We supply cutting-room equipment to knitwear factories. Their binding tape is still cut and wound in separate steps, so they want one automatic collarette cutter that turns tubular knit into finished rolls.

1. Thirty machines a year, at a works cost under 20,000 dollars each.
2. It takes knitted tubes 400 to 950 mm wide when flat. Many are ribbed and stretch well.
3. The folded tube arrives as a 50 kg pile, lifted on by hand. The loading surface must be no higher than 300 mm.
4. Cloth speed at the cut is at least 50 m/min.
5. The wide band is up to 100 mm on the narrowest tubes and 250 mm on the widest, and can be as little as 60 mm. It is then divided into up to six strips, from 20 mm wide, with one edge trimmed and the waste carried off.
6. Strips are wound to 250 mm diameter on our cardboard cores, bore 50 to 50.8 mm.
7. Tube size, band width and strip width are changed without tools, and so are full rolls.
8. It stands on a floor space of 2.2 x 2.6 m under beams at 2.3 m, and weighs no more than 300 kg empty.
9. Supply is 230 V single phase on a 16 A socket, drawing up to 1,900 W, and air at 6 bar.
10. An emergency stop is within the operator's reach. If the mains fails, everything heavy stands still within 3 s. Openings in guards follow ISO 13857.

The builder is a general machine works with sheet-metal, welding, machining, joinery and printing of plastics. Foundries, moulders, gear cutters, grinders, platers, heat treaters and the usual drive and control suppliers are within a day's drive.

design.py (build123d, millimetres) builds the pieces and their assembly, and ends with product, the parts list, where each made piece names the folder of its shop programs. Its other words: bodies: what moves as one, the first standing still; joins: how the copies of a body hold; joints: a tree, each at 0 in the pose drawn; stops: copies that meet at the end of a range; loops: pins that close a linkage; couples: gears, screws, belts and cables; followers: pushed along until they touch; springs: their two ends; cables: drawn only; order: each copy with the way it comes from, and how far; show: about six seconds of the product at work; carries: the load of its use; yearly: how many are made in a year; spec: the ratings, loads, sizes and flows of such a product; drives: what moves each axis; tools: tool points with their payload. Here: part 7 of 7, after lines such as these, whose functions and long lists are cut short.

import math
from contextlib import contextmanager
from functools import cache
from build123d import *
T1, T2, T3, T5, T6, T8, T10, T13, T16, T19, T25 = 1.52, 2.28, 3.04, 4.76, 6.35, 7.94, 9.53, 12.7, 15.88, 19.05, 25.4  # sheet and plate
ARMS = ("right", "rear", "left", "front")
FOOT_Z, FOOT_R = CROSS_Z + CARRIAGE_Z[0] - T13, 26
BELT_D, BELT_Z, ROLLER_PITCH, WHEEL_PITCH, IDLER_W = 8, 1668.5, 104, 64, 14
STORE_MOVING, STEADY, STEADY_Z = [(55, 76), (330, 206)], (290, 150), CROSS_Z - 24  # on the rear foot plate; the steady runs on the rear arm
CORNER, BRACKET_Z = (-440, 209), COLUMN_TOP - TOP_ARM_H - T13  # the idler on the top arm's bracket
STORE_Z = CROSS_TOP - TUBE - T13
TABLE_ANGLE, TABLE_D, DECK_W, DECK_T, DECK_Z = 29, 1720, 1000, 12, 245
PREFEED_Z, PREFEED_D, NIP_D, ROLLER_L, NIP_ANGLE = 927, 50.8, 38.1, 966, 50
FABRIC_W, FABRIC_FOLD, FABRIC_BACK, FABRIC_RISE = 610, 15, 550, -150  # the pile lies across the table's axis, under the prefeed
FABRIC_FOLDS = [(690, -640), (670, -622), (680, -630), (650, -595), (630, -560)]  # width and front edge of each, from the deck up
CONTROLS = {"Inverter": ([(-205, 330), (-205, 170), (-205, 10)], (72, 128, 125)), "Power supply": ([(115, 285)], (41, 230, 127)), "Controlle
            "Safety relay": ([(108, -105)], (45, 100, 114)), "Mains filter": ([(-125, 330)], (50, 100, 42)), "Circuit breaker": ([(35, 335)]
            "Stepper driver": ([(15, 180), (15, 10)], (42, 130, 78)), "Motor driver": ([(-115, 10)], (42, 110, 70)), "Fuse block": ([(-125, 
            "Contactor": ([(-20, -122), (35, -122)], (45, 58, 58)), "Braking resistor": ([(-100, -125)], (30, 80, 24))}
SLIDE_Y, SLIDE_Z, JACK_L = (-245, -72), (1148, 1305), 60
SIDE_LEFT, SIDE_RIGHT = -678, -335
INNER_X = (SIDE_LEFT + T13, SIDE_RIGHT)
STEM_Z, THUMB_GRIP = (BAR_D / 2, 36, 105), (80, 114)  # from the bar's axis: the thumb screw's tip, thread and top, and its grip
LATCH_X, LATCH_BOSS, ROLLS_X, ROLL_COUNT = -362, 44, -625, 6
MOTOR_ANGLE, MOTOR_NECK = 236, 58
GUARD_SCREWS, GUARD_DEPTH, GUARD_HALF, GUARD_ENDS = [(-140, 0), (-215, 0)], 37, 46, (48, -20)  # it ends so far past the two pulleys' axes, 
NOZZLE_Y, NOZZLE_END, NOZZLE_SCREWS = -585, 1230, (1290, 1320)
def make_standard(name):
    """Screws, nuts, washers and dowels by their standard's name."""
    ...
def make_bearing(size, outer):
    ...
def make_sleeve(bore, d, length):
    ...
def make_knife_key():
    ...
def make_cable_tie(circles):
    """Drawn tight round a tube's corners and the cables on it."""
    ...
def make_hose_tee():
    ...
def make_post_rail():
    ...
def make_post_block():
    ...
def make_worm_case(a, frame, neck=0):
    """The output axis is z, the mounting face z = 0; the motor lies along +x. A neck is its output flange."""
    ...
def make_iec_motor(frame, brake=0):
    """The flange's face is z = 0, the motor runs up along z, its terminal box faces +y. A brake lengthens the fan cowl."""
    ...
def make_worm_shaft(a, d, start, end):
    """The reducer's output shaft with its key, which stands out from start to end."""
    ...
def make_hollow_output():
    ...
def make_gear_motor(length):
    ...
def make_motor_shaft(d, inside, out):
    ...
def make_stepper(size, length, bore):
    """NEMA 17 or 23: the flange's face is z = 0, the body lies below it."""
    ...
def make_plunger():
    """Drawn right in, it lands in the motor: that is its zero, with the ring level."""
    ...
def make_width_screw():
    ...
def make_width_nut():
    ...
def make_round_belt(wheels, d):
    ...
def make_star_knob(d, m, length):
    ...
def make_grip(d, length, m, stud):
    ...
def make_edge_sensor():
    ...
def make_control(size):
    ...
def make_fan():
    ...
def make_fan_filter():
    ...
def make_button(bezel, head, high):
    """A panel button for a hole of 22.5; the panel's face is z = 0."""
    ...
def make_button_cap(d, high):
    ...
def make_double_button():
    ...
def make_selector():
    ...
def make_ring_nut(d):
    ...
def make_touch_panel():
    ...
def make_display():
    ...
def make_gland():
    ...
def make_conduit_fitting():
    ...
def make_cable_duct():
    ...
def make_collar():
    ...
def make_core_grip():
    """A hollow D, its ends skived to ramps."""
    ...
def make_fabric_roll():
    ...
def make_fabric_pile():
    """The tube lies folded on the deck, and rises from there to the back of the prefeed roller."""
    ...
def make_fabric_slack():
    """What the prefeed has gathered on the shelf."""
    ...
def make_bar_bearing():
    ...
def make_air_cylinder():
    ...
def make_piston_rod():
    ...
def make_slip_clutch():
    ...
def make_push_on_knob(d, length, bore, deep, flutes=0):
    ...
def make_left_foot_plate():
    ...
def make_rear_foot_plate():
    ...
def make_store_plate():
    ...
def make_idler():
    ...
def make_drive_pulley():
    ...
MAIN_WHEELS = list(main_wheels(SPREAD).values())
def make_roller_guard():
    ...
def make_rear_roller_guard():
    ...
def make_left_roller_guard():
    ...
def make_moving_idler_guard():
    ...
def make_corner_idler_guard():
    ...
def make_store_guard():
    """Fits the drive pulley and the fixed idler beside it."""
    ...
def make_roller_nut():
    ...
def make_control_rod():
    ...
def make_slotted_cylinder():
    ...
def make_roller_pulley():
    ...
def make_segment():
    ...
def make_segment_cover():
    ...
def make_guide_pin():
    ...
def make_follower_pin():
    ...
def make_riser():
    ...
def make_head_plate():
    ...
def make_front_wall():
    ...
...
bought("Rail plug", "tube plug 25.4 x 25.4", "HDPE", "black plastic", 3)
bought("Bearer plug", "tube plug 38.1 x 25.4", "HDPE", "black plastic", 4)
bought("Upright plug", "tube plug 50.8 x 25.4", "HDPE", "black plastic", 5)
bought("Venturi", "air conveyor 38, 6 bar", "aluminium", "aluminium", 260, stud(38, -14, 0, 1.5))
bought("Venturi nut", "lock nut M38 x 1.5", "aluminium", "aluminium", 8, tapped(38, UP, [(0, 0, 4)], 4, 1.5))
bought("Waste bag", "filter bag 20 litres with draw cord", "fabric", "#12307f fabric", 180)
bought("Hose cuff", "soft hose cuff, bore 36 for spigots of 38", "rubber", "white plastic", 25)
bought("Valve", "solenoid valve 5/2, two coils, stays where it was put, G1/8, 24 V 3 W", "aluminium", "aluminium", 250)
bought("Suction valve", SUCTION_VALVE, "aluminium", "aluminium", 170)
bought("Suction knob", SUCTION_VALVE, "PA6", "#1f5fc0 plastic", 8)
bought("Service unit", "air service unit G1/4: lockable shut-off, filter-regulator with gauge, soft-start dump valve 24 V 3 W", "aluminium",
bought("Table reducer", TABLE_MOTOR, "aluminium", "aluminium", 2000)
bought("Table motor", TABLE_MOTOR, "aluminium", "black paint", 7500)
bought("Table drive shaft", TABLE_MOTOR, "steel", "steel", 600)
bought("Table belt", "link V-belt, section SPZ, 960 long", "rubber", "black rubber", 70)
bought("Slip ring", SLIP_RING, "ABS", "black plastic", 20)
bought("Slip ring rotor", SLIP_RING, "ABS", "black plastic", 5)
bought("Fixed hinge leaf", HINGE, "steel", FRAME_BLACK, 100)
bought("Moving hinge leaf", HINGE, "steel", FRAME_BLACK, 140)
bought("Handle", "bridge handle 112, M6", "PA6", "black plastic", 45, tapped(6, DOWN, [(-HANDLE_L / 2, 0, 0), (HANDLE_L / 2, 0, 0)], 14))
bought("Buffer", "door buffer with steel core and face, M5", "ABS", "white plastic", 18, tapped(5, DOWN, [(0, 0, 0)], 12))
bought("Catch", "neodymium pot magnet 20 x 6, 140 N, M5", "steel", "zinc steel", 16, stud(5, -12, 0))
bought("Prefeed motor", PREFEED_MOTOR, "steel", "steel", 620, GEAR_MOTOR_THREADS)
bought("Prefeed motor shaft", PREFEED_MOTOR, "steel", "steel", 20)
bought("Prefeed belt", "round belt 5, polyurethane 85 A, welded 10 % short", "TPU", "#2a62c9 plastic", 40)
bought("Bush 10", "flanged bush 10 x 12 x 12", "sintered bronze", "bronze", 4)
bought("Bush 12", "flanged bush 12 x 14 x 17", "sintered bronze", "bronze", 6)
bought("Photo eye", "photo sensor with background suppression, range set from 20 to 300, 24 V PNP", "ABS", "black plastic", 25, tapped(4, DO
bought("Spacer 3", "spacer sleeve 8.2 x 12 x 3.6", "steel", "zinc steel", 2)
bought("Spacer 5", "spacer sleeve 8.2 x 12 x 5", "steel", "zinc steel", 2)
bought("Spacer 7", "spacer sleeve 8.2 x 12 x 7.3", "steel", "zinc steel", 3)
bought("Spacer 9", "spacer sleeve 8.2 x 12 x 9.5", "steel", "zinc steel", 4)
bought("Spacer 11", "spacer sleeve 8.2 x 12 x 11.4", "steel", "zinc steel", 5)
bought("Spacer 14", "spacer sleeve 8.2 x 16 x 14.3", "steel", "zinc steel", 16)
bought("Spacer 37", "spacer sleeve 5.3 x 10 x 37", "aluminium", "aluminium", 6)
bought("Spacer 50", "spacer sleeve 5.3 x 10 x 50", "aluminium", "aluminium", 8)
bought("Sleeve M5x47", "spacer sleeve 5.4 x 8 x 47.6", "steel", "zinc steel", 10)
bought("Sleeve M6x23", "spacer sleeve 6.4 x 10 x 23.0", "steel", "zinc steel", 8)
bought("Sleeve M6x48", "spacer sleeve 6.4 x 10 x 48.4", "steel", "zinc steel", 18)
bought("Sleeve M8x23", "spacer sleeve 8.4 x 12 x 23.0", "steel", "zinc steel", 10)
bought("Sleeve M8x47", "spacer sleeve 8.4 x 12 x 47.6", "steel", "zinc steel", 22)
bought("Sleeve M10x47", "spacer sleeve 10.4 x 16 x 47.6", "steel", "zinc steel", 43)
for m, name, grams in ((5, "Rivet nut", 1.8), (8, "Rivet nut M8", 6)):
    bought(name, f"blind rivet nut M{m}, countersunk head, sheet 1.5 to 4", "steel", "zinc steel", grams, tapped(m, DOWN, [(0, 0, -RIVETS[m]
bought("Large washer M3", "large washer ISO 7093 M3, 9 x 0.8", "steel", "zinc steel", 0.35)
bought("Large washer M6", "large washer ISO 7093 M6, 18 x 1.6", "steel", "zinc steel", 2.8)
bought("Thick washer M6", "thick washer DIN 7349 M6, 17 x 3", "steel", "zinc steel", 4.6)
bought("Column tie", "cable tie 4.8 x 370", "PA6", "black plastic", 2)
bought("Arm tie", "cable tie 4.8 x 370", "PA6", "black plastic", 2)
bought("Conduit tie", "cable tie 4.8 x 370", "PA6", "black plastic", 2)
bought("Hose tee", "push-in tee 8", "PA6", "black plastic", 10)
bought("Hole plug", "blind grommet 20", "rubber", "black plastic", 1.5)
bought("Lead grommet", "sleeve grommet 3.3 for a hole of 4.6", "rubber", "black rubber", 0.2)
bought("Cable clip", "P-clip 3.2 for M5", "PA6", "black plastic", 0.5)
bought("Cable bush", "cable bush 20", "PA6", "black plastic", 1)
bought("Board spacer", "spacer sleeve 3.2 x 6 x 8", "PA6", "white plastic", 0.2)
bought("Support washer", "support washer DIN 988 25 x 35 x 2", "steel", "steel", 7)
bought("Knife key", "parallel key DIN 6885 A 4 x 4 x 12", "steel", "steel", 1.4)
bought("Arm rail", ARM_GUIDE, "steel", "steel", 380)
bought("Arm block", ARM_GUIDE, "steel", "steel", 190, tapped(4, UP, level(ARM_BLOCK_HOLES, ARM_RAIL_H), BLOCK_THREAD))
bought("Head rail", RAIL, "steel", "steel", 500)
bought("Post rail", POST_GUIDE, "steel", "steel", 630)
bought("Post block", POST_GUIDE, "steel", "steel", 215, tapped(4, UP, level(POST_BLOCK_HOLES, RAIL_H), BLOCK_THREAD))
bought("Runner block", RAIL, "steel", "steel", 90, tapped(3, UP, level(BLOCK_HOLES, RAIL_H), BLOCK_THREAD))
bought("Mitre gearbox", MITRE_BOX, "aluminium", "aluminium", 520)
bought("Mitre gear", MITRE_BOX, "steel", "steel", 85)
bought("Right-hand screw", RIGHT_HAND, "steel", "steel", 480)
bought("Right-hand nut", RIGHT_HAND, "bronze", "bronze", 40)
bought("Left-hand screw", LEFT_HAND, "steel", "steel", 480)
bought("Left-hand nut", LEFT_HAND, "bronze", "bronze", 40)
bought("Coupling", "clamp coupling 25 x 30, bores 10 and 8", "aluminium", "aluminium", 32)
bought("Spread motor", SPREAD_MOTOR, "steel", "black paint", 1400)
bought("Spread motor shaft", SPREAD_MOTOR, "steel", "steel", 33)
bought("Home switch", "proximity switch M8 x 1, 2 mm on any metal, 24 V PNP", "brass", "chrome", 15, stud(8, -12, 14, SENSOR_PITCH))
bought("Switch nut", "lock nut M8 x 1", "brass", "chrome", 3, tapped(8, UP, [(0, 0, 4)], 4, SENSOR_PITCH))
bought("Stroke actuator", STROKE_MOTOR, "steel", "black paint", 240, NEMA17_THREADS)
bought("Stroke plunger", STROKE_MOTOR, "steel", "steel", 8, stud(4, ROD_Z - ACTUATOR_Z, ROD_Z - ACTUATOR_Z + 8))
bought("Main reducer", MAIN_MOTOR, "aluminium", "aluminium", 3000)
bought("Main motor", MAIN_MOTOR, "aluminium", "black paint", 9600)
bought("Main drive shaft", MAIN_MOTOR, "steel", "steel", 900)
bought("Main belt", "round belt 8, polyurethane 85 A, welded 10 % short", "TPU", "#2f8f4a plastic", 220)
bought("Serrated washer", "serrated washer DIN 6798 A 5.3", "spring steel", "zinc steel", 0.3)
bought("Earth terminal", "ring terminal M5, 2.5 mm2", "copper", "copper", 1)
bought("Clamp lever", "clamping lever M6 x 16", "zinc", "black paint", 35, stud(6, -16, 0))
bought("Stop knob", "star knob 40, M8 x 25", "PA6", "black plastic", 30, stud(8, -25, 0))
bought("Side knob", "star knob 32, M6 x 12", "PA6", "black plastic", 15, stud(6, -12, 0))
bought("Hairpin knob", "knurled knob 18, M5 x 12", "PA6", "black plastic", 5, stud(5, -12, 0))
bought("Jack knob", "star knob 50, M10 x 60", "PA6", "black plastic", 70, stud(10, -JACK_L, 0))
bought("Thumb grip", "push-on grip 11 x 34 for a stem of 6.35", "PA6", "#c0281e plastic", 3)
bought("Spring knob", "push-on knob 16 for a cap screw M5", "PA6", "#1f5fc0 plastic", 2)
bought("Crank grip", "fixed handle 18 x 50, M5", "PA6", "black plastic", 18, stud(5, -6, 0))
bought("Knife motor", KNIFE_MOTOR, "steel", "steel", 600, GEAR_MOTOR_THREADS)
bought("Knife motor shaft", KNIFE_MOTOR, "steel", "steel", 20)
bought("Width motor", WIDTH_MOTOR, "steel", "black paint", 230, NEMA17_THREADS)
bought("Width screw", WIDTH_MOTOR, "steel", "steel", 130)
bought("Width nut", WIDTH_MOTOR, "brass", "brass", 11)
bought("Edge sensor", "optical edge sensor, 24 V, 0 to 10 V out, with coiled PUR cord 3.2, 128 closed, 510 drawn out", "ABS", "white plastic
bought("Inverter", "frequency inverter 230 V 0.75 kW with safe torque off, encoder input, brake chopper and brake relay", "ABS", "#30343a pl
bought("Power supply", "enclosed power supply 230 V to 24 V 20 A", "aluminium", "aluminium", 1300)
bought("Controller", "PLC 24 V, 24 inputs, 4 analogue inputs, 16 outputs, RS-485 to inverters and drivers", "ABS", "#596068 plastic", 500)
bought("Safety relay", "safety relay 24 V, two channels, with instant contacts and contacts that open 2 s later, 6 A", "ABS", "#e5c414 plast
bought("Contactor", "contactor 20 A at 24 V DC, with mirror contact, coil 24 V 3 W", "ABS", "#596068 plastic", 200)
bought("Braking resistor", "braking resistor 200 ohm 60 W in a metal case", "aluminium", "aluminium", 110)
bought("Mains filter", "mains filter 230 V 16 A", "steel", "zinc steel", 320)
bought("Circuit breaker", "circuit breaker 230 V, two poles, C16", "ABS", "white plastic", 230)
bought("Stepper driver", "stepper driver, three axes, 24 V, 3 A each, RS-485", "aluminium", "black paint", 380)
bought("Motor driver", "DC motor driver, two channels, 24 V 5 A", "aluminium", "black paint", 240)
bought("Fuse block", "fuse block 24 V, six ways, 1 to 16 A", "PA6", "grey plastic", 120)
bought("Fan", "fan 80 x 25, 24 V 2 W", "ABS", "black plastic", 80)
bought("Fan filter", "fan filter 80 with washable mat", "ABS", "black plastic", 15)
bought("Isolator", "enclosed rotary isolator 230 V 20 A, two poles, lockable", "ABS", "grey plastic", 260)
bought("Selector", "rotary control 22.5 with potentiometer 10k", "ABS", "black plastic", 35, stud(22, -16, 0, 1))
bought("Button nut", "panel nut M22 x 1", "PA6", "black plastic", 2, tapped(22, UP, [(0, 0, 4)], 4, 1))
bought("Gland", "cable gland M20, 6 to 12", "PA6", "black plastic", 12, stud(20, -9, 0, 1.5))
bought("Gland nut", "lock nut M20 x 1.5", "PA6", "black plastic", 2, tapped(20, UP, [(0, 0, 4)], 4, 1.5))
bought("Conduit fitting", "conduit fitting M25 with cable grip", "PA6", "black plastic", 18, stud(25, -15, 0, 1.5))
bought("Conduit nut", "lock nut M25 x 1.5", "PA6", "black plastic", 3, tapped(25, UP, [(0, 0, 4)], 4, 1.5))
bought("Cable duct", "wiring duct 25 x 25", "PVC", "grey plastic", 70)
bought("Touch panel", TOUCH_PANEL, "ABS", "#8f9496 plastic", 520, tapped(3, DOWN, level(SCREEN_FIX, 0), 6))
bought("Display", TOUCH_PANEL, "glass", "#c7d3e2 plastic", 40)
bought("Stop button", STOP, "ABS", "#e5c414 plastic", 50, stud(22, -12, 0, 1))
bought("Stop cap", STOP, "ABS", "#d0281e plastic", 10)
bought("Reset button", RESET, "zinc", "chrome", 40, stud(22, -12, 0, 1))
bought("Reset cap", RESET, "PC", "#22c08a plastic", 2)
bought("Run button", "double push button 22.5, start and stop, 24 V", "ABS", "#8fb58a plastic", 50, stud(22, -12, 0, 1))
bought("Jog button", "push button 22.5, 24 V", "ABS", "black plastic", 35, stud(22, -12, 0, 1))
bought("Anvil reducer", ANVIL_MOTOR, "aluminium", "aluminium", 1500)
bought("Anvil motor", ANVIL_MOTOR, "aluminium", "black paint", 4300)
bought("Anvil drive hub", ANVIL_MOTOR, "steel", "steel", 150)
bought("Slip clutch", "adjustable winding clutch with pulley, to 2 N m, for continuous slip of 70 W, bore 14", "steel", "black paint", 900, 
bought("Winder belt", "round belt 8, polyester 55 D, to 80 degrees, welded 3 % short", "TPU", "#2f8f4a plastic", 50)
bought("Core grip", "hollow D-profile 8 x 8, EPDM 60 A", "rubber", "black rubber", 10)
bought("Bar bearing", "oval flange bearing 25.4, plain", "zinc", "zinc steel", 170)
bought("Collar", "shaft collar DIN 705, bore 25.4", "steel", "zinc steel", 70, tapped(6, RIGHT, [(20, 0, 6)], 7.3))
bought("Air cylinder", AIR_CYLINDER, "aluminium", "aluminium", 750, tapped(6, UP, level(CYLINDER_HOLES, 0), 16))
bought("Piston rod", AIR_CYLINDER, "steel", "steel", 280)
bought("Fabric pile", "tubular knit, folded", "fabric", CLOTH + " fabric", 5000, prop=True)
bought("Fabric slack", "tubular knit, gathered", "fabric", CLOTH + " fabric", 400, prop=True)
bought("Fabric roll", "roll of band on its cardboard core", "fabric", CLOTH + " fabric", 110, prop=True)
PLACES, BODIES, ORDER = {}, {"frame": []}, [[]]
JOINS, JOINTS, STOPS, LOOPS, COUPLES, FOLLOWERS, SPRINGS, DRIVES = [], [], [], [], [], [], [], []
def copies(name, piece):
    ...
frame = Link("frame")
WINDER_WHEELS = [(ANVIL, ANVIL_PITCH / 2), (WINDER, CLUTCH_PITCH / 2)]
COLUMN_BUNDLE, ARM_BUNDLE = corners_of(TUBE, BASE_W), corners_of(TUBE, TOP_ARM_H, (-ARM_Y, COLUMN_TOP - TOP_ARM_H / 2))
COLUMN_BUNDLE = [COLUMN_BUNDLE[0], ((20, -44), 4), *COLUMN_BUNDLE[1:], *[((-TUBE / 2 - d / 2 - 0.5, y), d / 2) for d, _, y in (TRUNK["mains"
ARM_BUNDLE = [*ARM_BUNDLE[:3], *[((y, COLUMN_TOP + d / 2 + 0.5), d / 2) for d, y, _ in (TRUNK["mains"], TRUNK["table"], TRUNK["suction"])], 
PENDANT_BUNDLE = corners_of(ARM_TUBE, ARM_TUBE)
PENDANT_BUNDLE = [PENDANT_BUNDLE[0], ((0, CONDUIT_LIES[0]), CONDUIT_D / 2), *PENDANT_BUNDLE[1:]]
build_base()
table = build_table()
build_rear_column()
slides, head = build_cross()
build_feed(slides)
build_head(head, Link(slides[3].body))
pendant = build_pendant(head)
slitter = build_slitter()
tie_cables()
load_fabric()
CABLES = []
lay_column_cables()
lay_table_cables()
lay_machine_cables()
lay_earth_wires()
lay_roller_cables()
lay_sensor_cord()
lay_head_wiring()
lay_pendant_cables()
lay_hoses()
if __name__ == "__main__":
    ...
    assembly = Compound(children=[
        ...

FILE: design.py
        *copies("Stroke plunger", make_plunger()),  # Stroke plunger
        *copies("Cap screw M3x16", make_standard("ISO4762 M3x16")),  # Cap screw M3x16
        *copies("Control rod", make_control_rod()),  # Control rod
        *copies("Slotted cylinder", make_slotted_cylinder()),  # Slotted cylinder
        *copies("Set screw M6x6", make_standard("ISO4026 M6x6")),  # Set screw M6x6
        *copies("Guide pin", make_guide_pin()),  # Guide pin
        *copies("Segment", make_segment()),  # Segment
        *copies("Segment cover", make_segment_cover()),  # Segment cover
        *copies("Button screw M6x12", make_standard("ISO7380 M6x12")),  # Button screw M6x12
        *copies("Roller pulley", make_roller_pulley()),  # Roller pulley
        *copies("Follower pin", make_follower_pin()),  # Follower pin
        *copies("Support washer", make_sleeve(25.1, 35, 2)),  # Support washer
        *copies("Roller nut", make_roller_nut()),  # Roller nut
        *copies("Rear foot plate", make_rear_foot_plate()),  # Rear foot plate
        *copies("Spacer 3", make_sleeve(8.2, 12, STEADY_Z - FOOT_Z - T13)),  # Spacer 3
        *copies("Button screw M8x20", make_standard("ISO7380 M8x20")),  # Button screw M8x20
        *copies("Idler", make_idler()),  # Idler
        *copies("Spacer 7", make_sleeve(8.2, 12, FOOT_Z - BELT_Z - 3.5)),  # Spacer 7
        *copies("Cap screw M8x25", make_standard("ISO4762 M8x25")),  # Cap screw M8x25
        *copies("Left foot plate", make_left_foot_plate()),  # Left foot plate
        *copies("Store plate", make_store_plate()),  # Store plate
        *copies("Cap screw M8x60", make_standard("ISO4762 M8x60")),  # Cap screw M8x60
        *copies("Main reducer", make_worm_case(50, 80)),  # Main reducer
        *copies("Main motor", make_iec_motor(80)),  # Main motor
        *copies("Main drive shaft", make_worm_shaft(50, 25, *MAIN_KEY)),  # Main drive shaft
        *copies("Cap screw M8x100", make_standard("ISO4762 M8x100")),  # Cap screw M8x100
        *copies("Drive pulley", make_drive_pulley()),  # Drive pulley
        *copies("Spacer 9", make_sleeve(8.2, 12, STORE_Z - BELT_Z - 3.5)),  # Spacer 9
        *copies("Spacer 11", make_sleeve(8.2, 12, BRACKET_Z - BELT_Z - 3.5)),  # Spacer 11
        *copies("Main belt", make_round_belt(MAIN_WHEELS, BELT_D)),  # Main belt
        *copies("Roller guard", make_roller_guard()),  # Roller guard
        *copies("Rear roller guard", make_rear_roller_guard()),  # Rear roller guard
        *copies("Left roller guard", make_left_roller_guard()),  # Left roller guard
        *copies("Moving idler guard", make_moving_idler_guard()),  # Moving idler guard
        *copies("Corner idler guard", make_corner_idler_guard()),  # Corner idler guard
        *copies("Store guard", make_store_guard()),  # Store guard
        *copies("Riser", make_riser()),  # Riser
        *copies("Dowel 12x26", make_standard("ISO2338 12x26")),  # Dowel 12x26
        *copies("Nylon washer M12", make_standard("NYLON M12")),  # Nylon washer M12
        *copies("Head plate", make_head_plate()),  # Head plate
        *copies("Width guide", make_width_guide()),  # Width guide
        *copies("Width motor", make_stepper(17, 34, 8)),  # Width motor
        *copies("Width screw", make_width_screw()),  # Width screw
        *copies("Large washer M3", make_sleeve(3.2, 9, 0.8)),  # Large washer M3
        *copies("Cap screw M3x14", make_standard("ISO4762 M3x14")),  # Cap screw M3x14
        *copies("Width slider", make_width_slider()),  # Width slider
        *copies("Width nut", make_width_nut()),  # Width nut
        *copies("Edge sensor", make_edge_sensor()),  # Edge sensor
        *copies("Cord tube", make_cord_tube()),  # Cord tube
        *copies("Knife block", make_knife_block()),  # Knife block
        *copies("Inner shield", make_inner_shield()),  # Inner shield
        *copies("Outer shield", make_outer_shield()),  # Outer shield
        *copies("Knife tube", make_knife_tube()),  # Knife tube
        *copies("Knife guard", make_knife_guard()),  # Knife guard
        *copies("Set screw M5x25", make_standard("ISO4026 M5x25")),  # Set screw M5x25
        *copies("Knife shaft", make_knife_shaft()),  # Knife shaft
        *copies("Bearing 6002 inner", make_bearing("6002", False)),  # Bearing 6002 inner
        *copies("Bearing 6002 outer", make_bearing("6002", True)),  # Bearing 6002 outer
        *copies("Knife key", make_knife_key()),  # Knife key
        *copies("Knife gear", make_knife_gear()),  # Knife gear
        *copies("Set screw M5x8", make_standard("ISO4026 M5x8")),  # Set screw M5x8
        *copies("Knife hub", make_knife_hub()),  # Knife hub
        *copies("Main knife", make_main_knife()),  # Main knife
        *copies("Button screw M3x6", make_standard("ISO7380 M3x6")),  # Button screw M3x6
        *copies("Knife nut", make_knife_nut()),  # Knife nut
        *copies("Set screw M5x6", make_standard("ISO4026 M5x6")),  # Set screw M5x6
        *copies("Side spring", make_side_spring()),  # Side spring
        *copies("Knife skirt", make_knife_skirt()),  # Knife skirt
        *copies("Button screw M3x12", make_standard("ISO7380 M3x12")),  # Button screw M3x12
        *copies("Knife cover", make_knife_cover()),  # Knife cover
        *copies("Spacer 50", make_sleeve(5.3, 10, 50)),  # Spacer 50
        *copies("Knife motor plate", make_knife_motor_plate()),  # Knife motor plate
        *copies("Knife motor", make_gear_motor(110)),  # Knife motor
        *copies("Knife motor shaft", make_motor_shaft(8, 17, 22)),  # Knife motor shaft
        *copies("Knife pinion", make_knife_pinion()),  # Knife pinion
        *copies("Set screw M4x8", make_standard("ISO4026 M4x8")),  # Set screw M4x8

        *copies("Inverter", make_control(CONTROLS["Inverter"][1])),  # Inverter
        *copies("Power supply", make_control(CONTROLS["Power supply"][1])),  # Power supply
        *copies("Controller", make_control(CONTROLS["Controller"][1])),  # Controller
        *copies("Safety relay", make_control(CONTROLS["Safety relay"][1])),  # Safety relay
        *copies("Mains filter", make_control(CONTROLS["Mains filter"][1])),  # Mains filter
        *copies("Circuit breaker", make_control(CONTROLS["Circuit breaker"][1])),  # Circuit breaker
        *copies("Stepper driver", make_control(CONTROLS["Stepper driver"][1])),  # Stepper driver
        *copies("Motor driver", make_control(CONTROLS["Motor driver"][1])),  # Motor driver
        *copies("Fuse block", make_control(CONTROLS["Fuse block"][1])),  # Fuse block
        *copies("Contactor", make_control(CONTROLS["Contactor"][1])),  # Contactor
        *copies("Braking resistor", make_control(CONTROLS["Braking resistor"][1])),  # Braking resistor
        *copies("Board spacer", make_sleeve(3.2, 6, 8)),  # Board spacer
        *copies("Interface board", make_interface_board()),  # Interface board
        *copies("Front wall", make_front_wall()),  # Front wall
        *copies("Conduit fitting", make_conduit_fitting()),  # Conduit fitting
        *copies("Conduit nut", make_ring_nut(25)),  # Conduit nut
        *copies("Rear wall", make_rear_wall()),  # Rear wall
        *copies("Fan", make_fan()),  # Fan
        *copies("Fan filter", make_fan_filter()),  # Fan filter
        *copies("Button screw M4x10", make_standard("ISO7380 M4x10")),  # Button screw M4x10
        *copies("Left panel", make_left_panel()),  # Left panel
        *copies("Gland", make_gland()),  # Gland
        *copies("Gland nut", make_ring_nut(20)),  # Gland nut
        *copies("Right panel", make_right_panel()),  # Right panel
        *copies("Cable duct", make_cable_duct()),  # Cable duct
        *copies("Panel strap", make_panel_strap()),  # Panel strap
        *copies("Side knob", make_star_knob(32, 6, 12)),  # Side knob
        *copies("Lid", make_lid()),  # Lid
        *copies("Feeler bar", make_feeler_bar()),  # Feeler bar
        *copies("Long feeler", make_long_feeler()),  # Long feeler
        *copies("Short feeler", make_short_feeler()),  # Short feeler
        *copies("Clear screen", make_clear_screen()),  # Clear screen
        *copies("Band guide", make_band_guide()),  # Band guide
        *copies("Hairpin clamp", make_hairpin_clamp()),  # Hairpin clamp
        *copies("Rod block", make_rod_block()),  # Rod block
        *copies("Turning bar", make_turning_bar()),  # Turning bar
        *copies("Hairpin knob", make_star_knob(18, 5, 12)),  # Hairpin knob
        *copies("Pendant back plate", make_pendant_back_plate()),  # Pendant back plate
        *copies("Pendant shelf", make_pendant_shelf()),  # Pendant shelf
        *copies("Cap screw M6x16", make_standard("ISO4762 M6x16")),  # Cap screw M6x16
        *copies("Pendant pivot", make_pendant_pivot()),  # Pendant pivot
        *copies("Upper arm tube", make_upper_arm_tube()),  # Upper arm tube
        *copies("Sloping arm tube", make_sloping_arm_tube()),  # Sloping arm tube
        *copies("Lower arm tube", make_lower_arm_tube()),  # Lower arm tube
        *copies("Arm neck", make_arm_neck()),  # Arm neck
        *copies("Pendant link", make_pendant_link()),  # Pendant link
        *copies("Pendant mount", make_pendant_mount()),  # Pendant mount
        *copies("Dowel 8x16", make_standard("ISO2338 8x16")),  # Dowel 8x16
        *copies("Friction disc", make_friction_disc()),  # Friction disc
        *copies("Pendant case", make_pendant_case()),  # Pendant case
        *copies("Pendant hoop", make_pendant_hoop()),  # Pendant hoop
        *copies("Cap screw M5x12", make_standard("ISO4762 M5x12")),  # Cap screw M5x12
        *copies("Knob box", make_knob_box()),  # Knob box
        *copies("Knob box lid", make_knob_box_lid()),  # Knob box lid
        *copies("Selector", make_selector()),  # Selector
        *copies("Button nut", make_ring_nut(22)),  # Button nut
        *copies("Tapping screw 3.5x13", make_standard("TAPPING 3.5x13")),  # Tapping screw 3.5x13
        *copies("Tapping screw 3.5x16", make_standard("TAPPING 3.5x16")),  # Tapping screw 3.5x16
        *copies("Pendant face", make_pendant_face()),  # Pendant face
        *copies("Touch panel", make_touch_panel()),  # Touch panel
        *copies("Display", make_display()),  # Display
        *copies("Cap screw M3x8", make_standard("ISO4762 M3x8")),  # Cap screw M3x8
        *copies("Stop button", make_button(42, 24, 14)),  # Stop button
        *copies("Stop cap", make_button_cap(38, 16)),  # Stop cap
        *copies("Reset button", make_button(30, 28, 8)),  # Reset button
        *copies("Reset cap", make_button_cap(22, 3)),  # Reset cap
        *copies("Run button", make_double_button()),  # Run button
        *copies("Jog button", make_button(30, 24, 11)),  # Jog button
        *copies("Lock nut M12", make_standard("ISO7040 M12")),  # Lock nut M12
        *copies("Post rail", make_post_rail()),  # Post rail
        *copies("Post block", make_post_block()),  # Post block
        *copies("Jack knob", make_star_knob(50, 10, JACK_L)),  # Jack knob
        *copies("Slide plate", make_slide_plate()),  # Slide plate
        *copies("Dowel 6x16", make_standard("ISO2338 6x16")),  # Dowel 6x16
        *copies("Slitter beam", make_slitter_beam()),  # Slitter beam
        *copies("Tie bar", make_tie_bar()),  # Tie bar
        *copies("Cap screw M8x45", make_standard("ISO4762 M8x45")),  # Cap screw M8x45
        *copies("Eye bracket", make_eye_bracket()),  # Eye bracket
        *copies("Left side plate", make_left_side_plate()),  # Left side plate
        *copies("Nozzle", make_nozzle()),  # Nozzle
        *copies("Cylinder bracket", make_cylinder_bracket()),  # Cylinder bracket
        *copies("Bearing 3002 inner", make_bearing("3002", False)),  # Bearing 3002 inner
        *copies("Bearing 3002 outer", make_bearing("3002", True)),  # Bearing 3002 outer
        *copies("Anvil roller", make_anvil_roller()),  # Anvil roller
        *copies("Winder spindle", make_winder_spindle()),  # Winder spindle
        *copies("Bearing cap", make_bearing_cap()),  # Bearing cap
        *copies("Countersunk screw M4x16", make_standard("ISO10642 M4x16")),  # Countersunk screw M4x16
        *copies("Dowel 4x28", make_standard("ISO2338 4x28")),  # Dowel 4x28
        *copies("Guide roller", make_guide_roller()),  # Guide roller
        *copies("Tie rod", make_tie_rod()),  # Tie rod
        *copies("Cap screw M5x20", make_standard("ISO4762 M5x20")),  # Cap screw M5x20
        *copies("Knife bar", make_knife_bar()),  # Knife bar
        *copies("Tapped fork cheek", make_tapped_fork_cheek()),  # Tapped fork cheek
        *copies("Fork bridge", make_fork_bridge()),  # Fork bridge
        *copies("Holder", make_holder()),  # Holder
        *copies("Fork cheek", make_fork_cheek()),  # Fork cheek
        *copies("Crush disc", make_crush_disc()),  # Crush disc
        *copies("Bearing 698 inner", make_bearing("698", False)),  # Bearing 698 inner
        *copies("Bearing 698 outer", make_bearing("698", True)),  # Bearing 698 outer
        *copies("Disc bush", make_disc_bush()),  # Disc bush
        *copies("Knife spring", make_knife_spring()),  # Knife spring
        *copies("Spring cap", make_spring_cap()),  # Spring cap
        *copies("Cap screw M5x70", make_standard("ISO4762 M5x70")),  # Cap screw M5x70
        *copies("Spring knob", make_push_on_knob(16, 12, 8.45, 4.5, 8)),  # Spring knob
        *copies("Thumb screw", make_thumb_screw()),  # Thumb screw
        *copies("Thumb grip", make_push_on_knob(11, THUMB_GRIP[1] - THUMB_GRIP[0], T6 - 0.09, STEM_Z[2] - THUMB_GRIP[0])),  # Thumb grip
        *copies("Winder shaft", make_winder_shaft()),  # Winder shaft
        *copies("Core grip", make_core_grip()),  # Core grip
        *copies("Fabric roll", make_fabric_roll()),  # Fabric roll
        *copies("Winder arm", make_winder_arm()),  # Winder arm
        *copies("Right side plate", make_right_side_plate()),  # Right side plate
        *copies("Spacer 14", make_sleeve(8.2, 16, SIDE_RIGHT - LATCH_X - T13)),  # Spacer 14
        *copies("Latch boss", make_latch_boss()),  # Latch boss
        *copies("Bar bearing", make_bar_bearing()),  # Bar bearing
        *copies("Collar", make_collar()),  # Collar
        *copies("Set screw M6x8", make_standard("ISO4026 M6x8")),  # Set screw M6x8
        *copies("Bar crank", make_bar_crank()),  # Bar crank
        *copies("Dowel 4x14", make_standard("ISO2338 4x14")),  # Dowel 4x14
        *copies("Crank grip", make_grip(18, 50, 5, 6)),  # Crank grip
        *copies("Anvil pulley", make_anvil_pulley()),  # Anvil pulley
        *copies("Slip clutch", make_slip_clutch()),  # Slip clutch
        *copies("Set screw M6x12", make_standard("ISO4026 M6x12")),  # Set screw M6x12
        *copies("Winder belt", make_round_belt(WINDER_WHEELS, BELT_D)),  # Winder belt
        *copies("Spacer 37", make_sleeve(5.3, 10, GUARD_DEPTH)),  # Spacer 37
        *copies("Belt guard", make_belt_guard()),  # Belt guard
        *copies("Button screw M5x50", make_standard("ISO7380 M5x50")),  # Button screw M5x50
        *copies("Bar lever", make_bar_lever()),  # Bar lever
        *copies("Air cylinder", make_air_cylinder()),  # Air cylinder
        *copies("Piston rod", make_piston_rod()),  # Piston rod
        *copies("Anvil reducer", make_worm_case(30, 63, MOTOR_NECK)),  # Anvil reducer
        *copies("Anvil motor", make_iec_motor(63)),  # Anvil motor
        *copies("Anvil drive hub", make_hollow_output()),  # Anvil drive hub
        *copies("Cap screw M6x130", make_standard("ISO4762 M6x130")),  # Cap screw M6x130
        *copies("Conduit tie", make_cable_tie(PENDANT_BUNDLE)),  # Conduit tie
        *copies("Column tie", make_cable_tie(COLUMN_BUNDLE)),  # Column tie
        *copies("Arm tie", make_cable_tie(ARM_BUNDLE)),  # Arm tie
        *copies("Hose tee", make_hose_tee()),  # Hose tee
        *copies("Fabric pile", make_fabric_pile()),  # Fabric pile
        *copies("Fabric slack", make_fabric_slack()),  # Fabric slack
    ])

product = {
    "name": "Automatic collarette cutter",
    "yearly": 30,
    "pieces": PIECES,
    "bodies": BODIES,
    "joins": JOINS,
    "joints": JOINTS,
    "stops": STOPS,
    "loops": LOOPS,
    "couples": COUPLES,
    "followers": FOLLOWERS,
    "springs": SPRINGS,
    "drives": DRIVES,
    "tools": [{"on": "Deck-1", "at": table.point((0, (FABRIC_FOLDS[0][1] + FABRIC_BACK) / 2, DECK_Z)), "payload_kg": 50}],
    "cables": CABLES,
    "order": ORDER[0],
    "show": [{"move": {"width": -120, "spread": 25, "knife lift": 24, **{f"{arm} stroke": -1.2 for arm in ARMS}}, "seconds": 1.3},
             {"move": {"width": 0, "spread": 0, "knife lift": 0, **{f"{arm} stroke": 0 for arm in ARMS}}, "seconds": 1.3},
             {"move": {"table": -360, "prefeed": 485, "front roller": 1770, "knives": -3080, "anvil": 4240}, "seconds": 4, "steady": True}],
    "carries": [{"on": ["Deck-1"], "newtons": 500}],
    "spec": {"grams": 264000, "volts": 230, "watts": 1900,
             "flows": [{"of": "air", "bar": 0.1, "in": [INNER_X[0] + NIP_D / 2, NOZZLE_Y, NOZZLE_SCREWS[0] + 50], "out": [INNER_X[0] + NIP_D / 2, NOZZLE_Y, NOZZLE_END + 5], "bore": 30}]},  # the trim's way goes on through hose and venturi
}
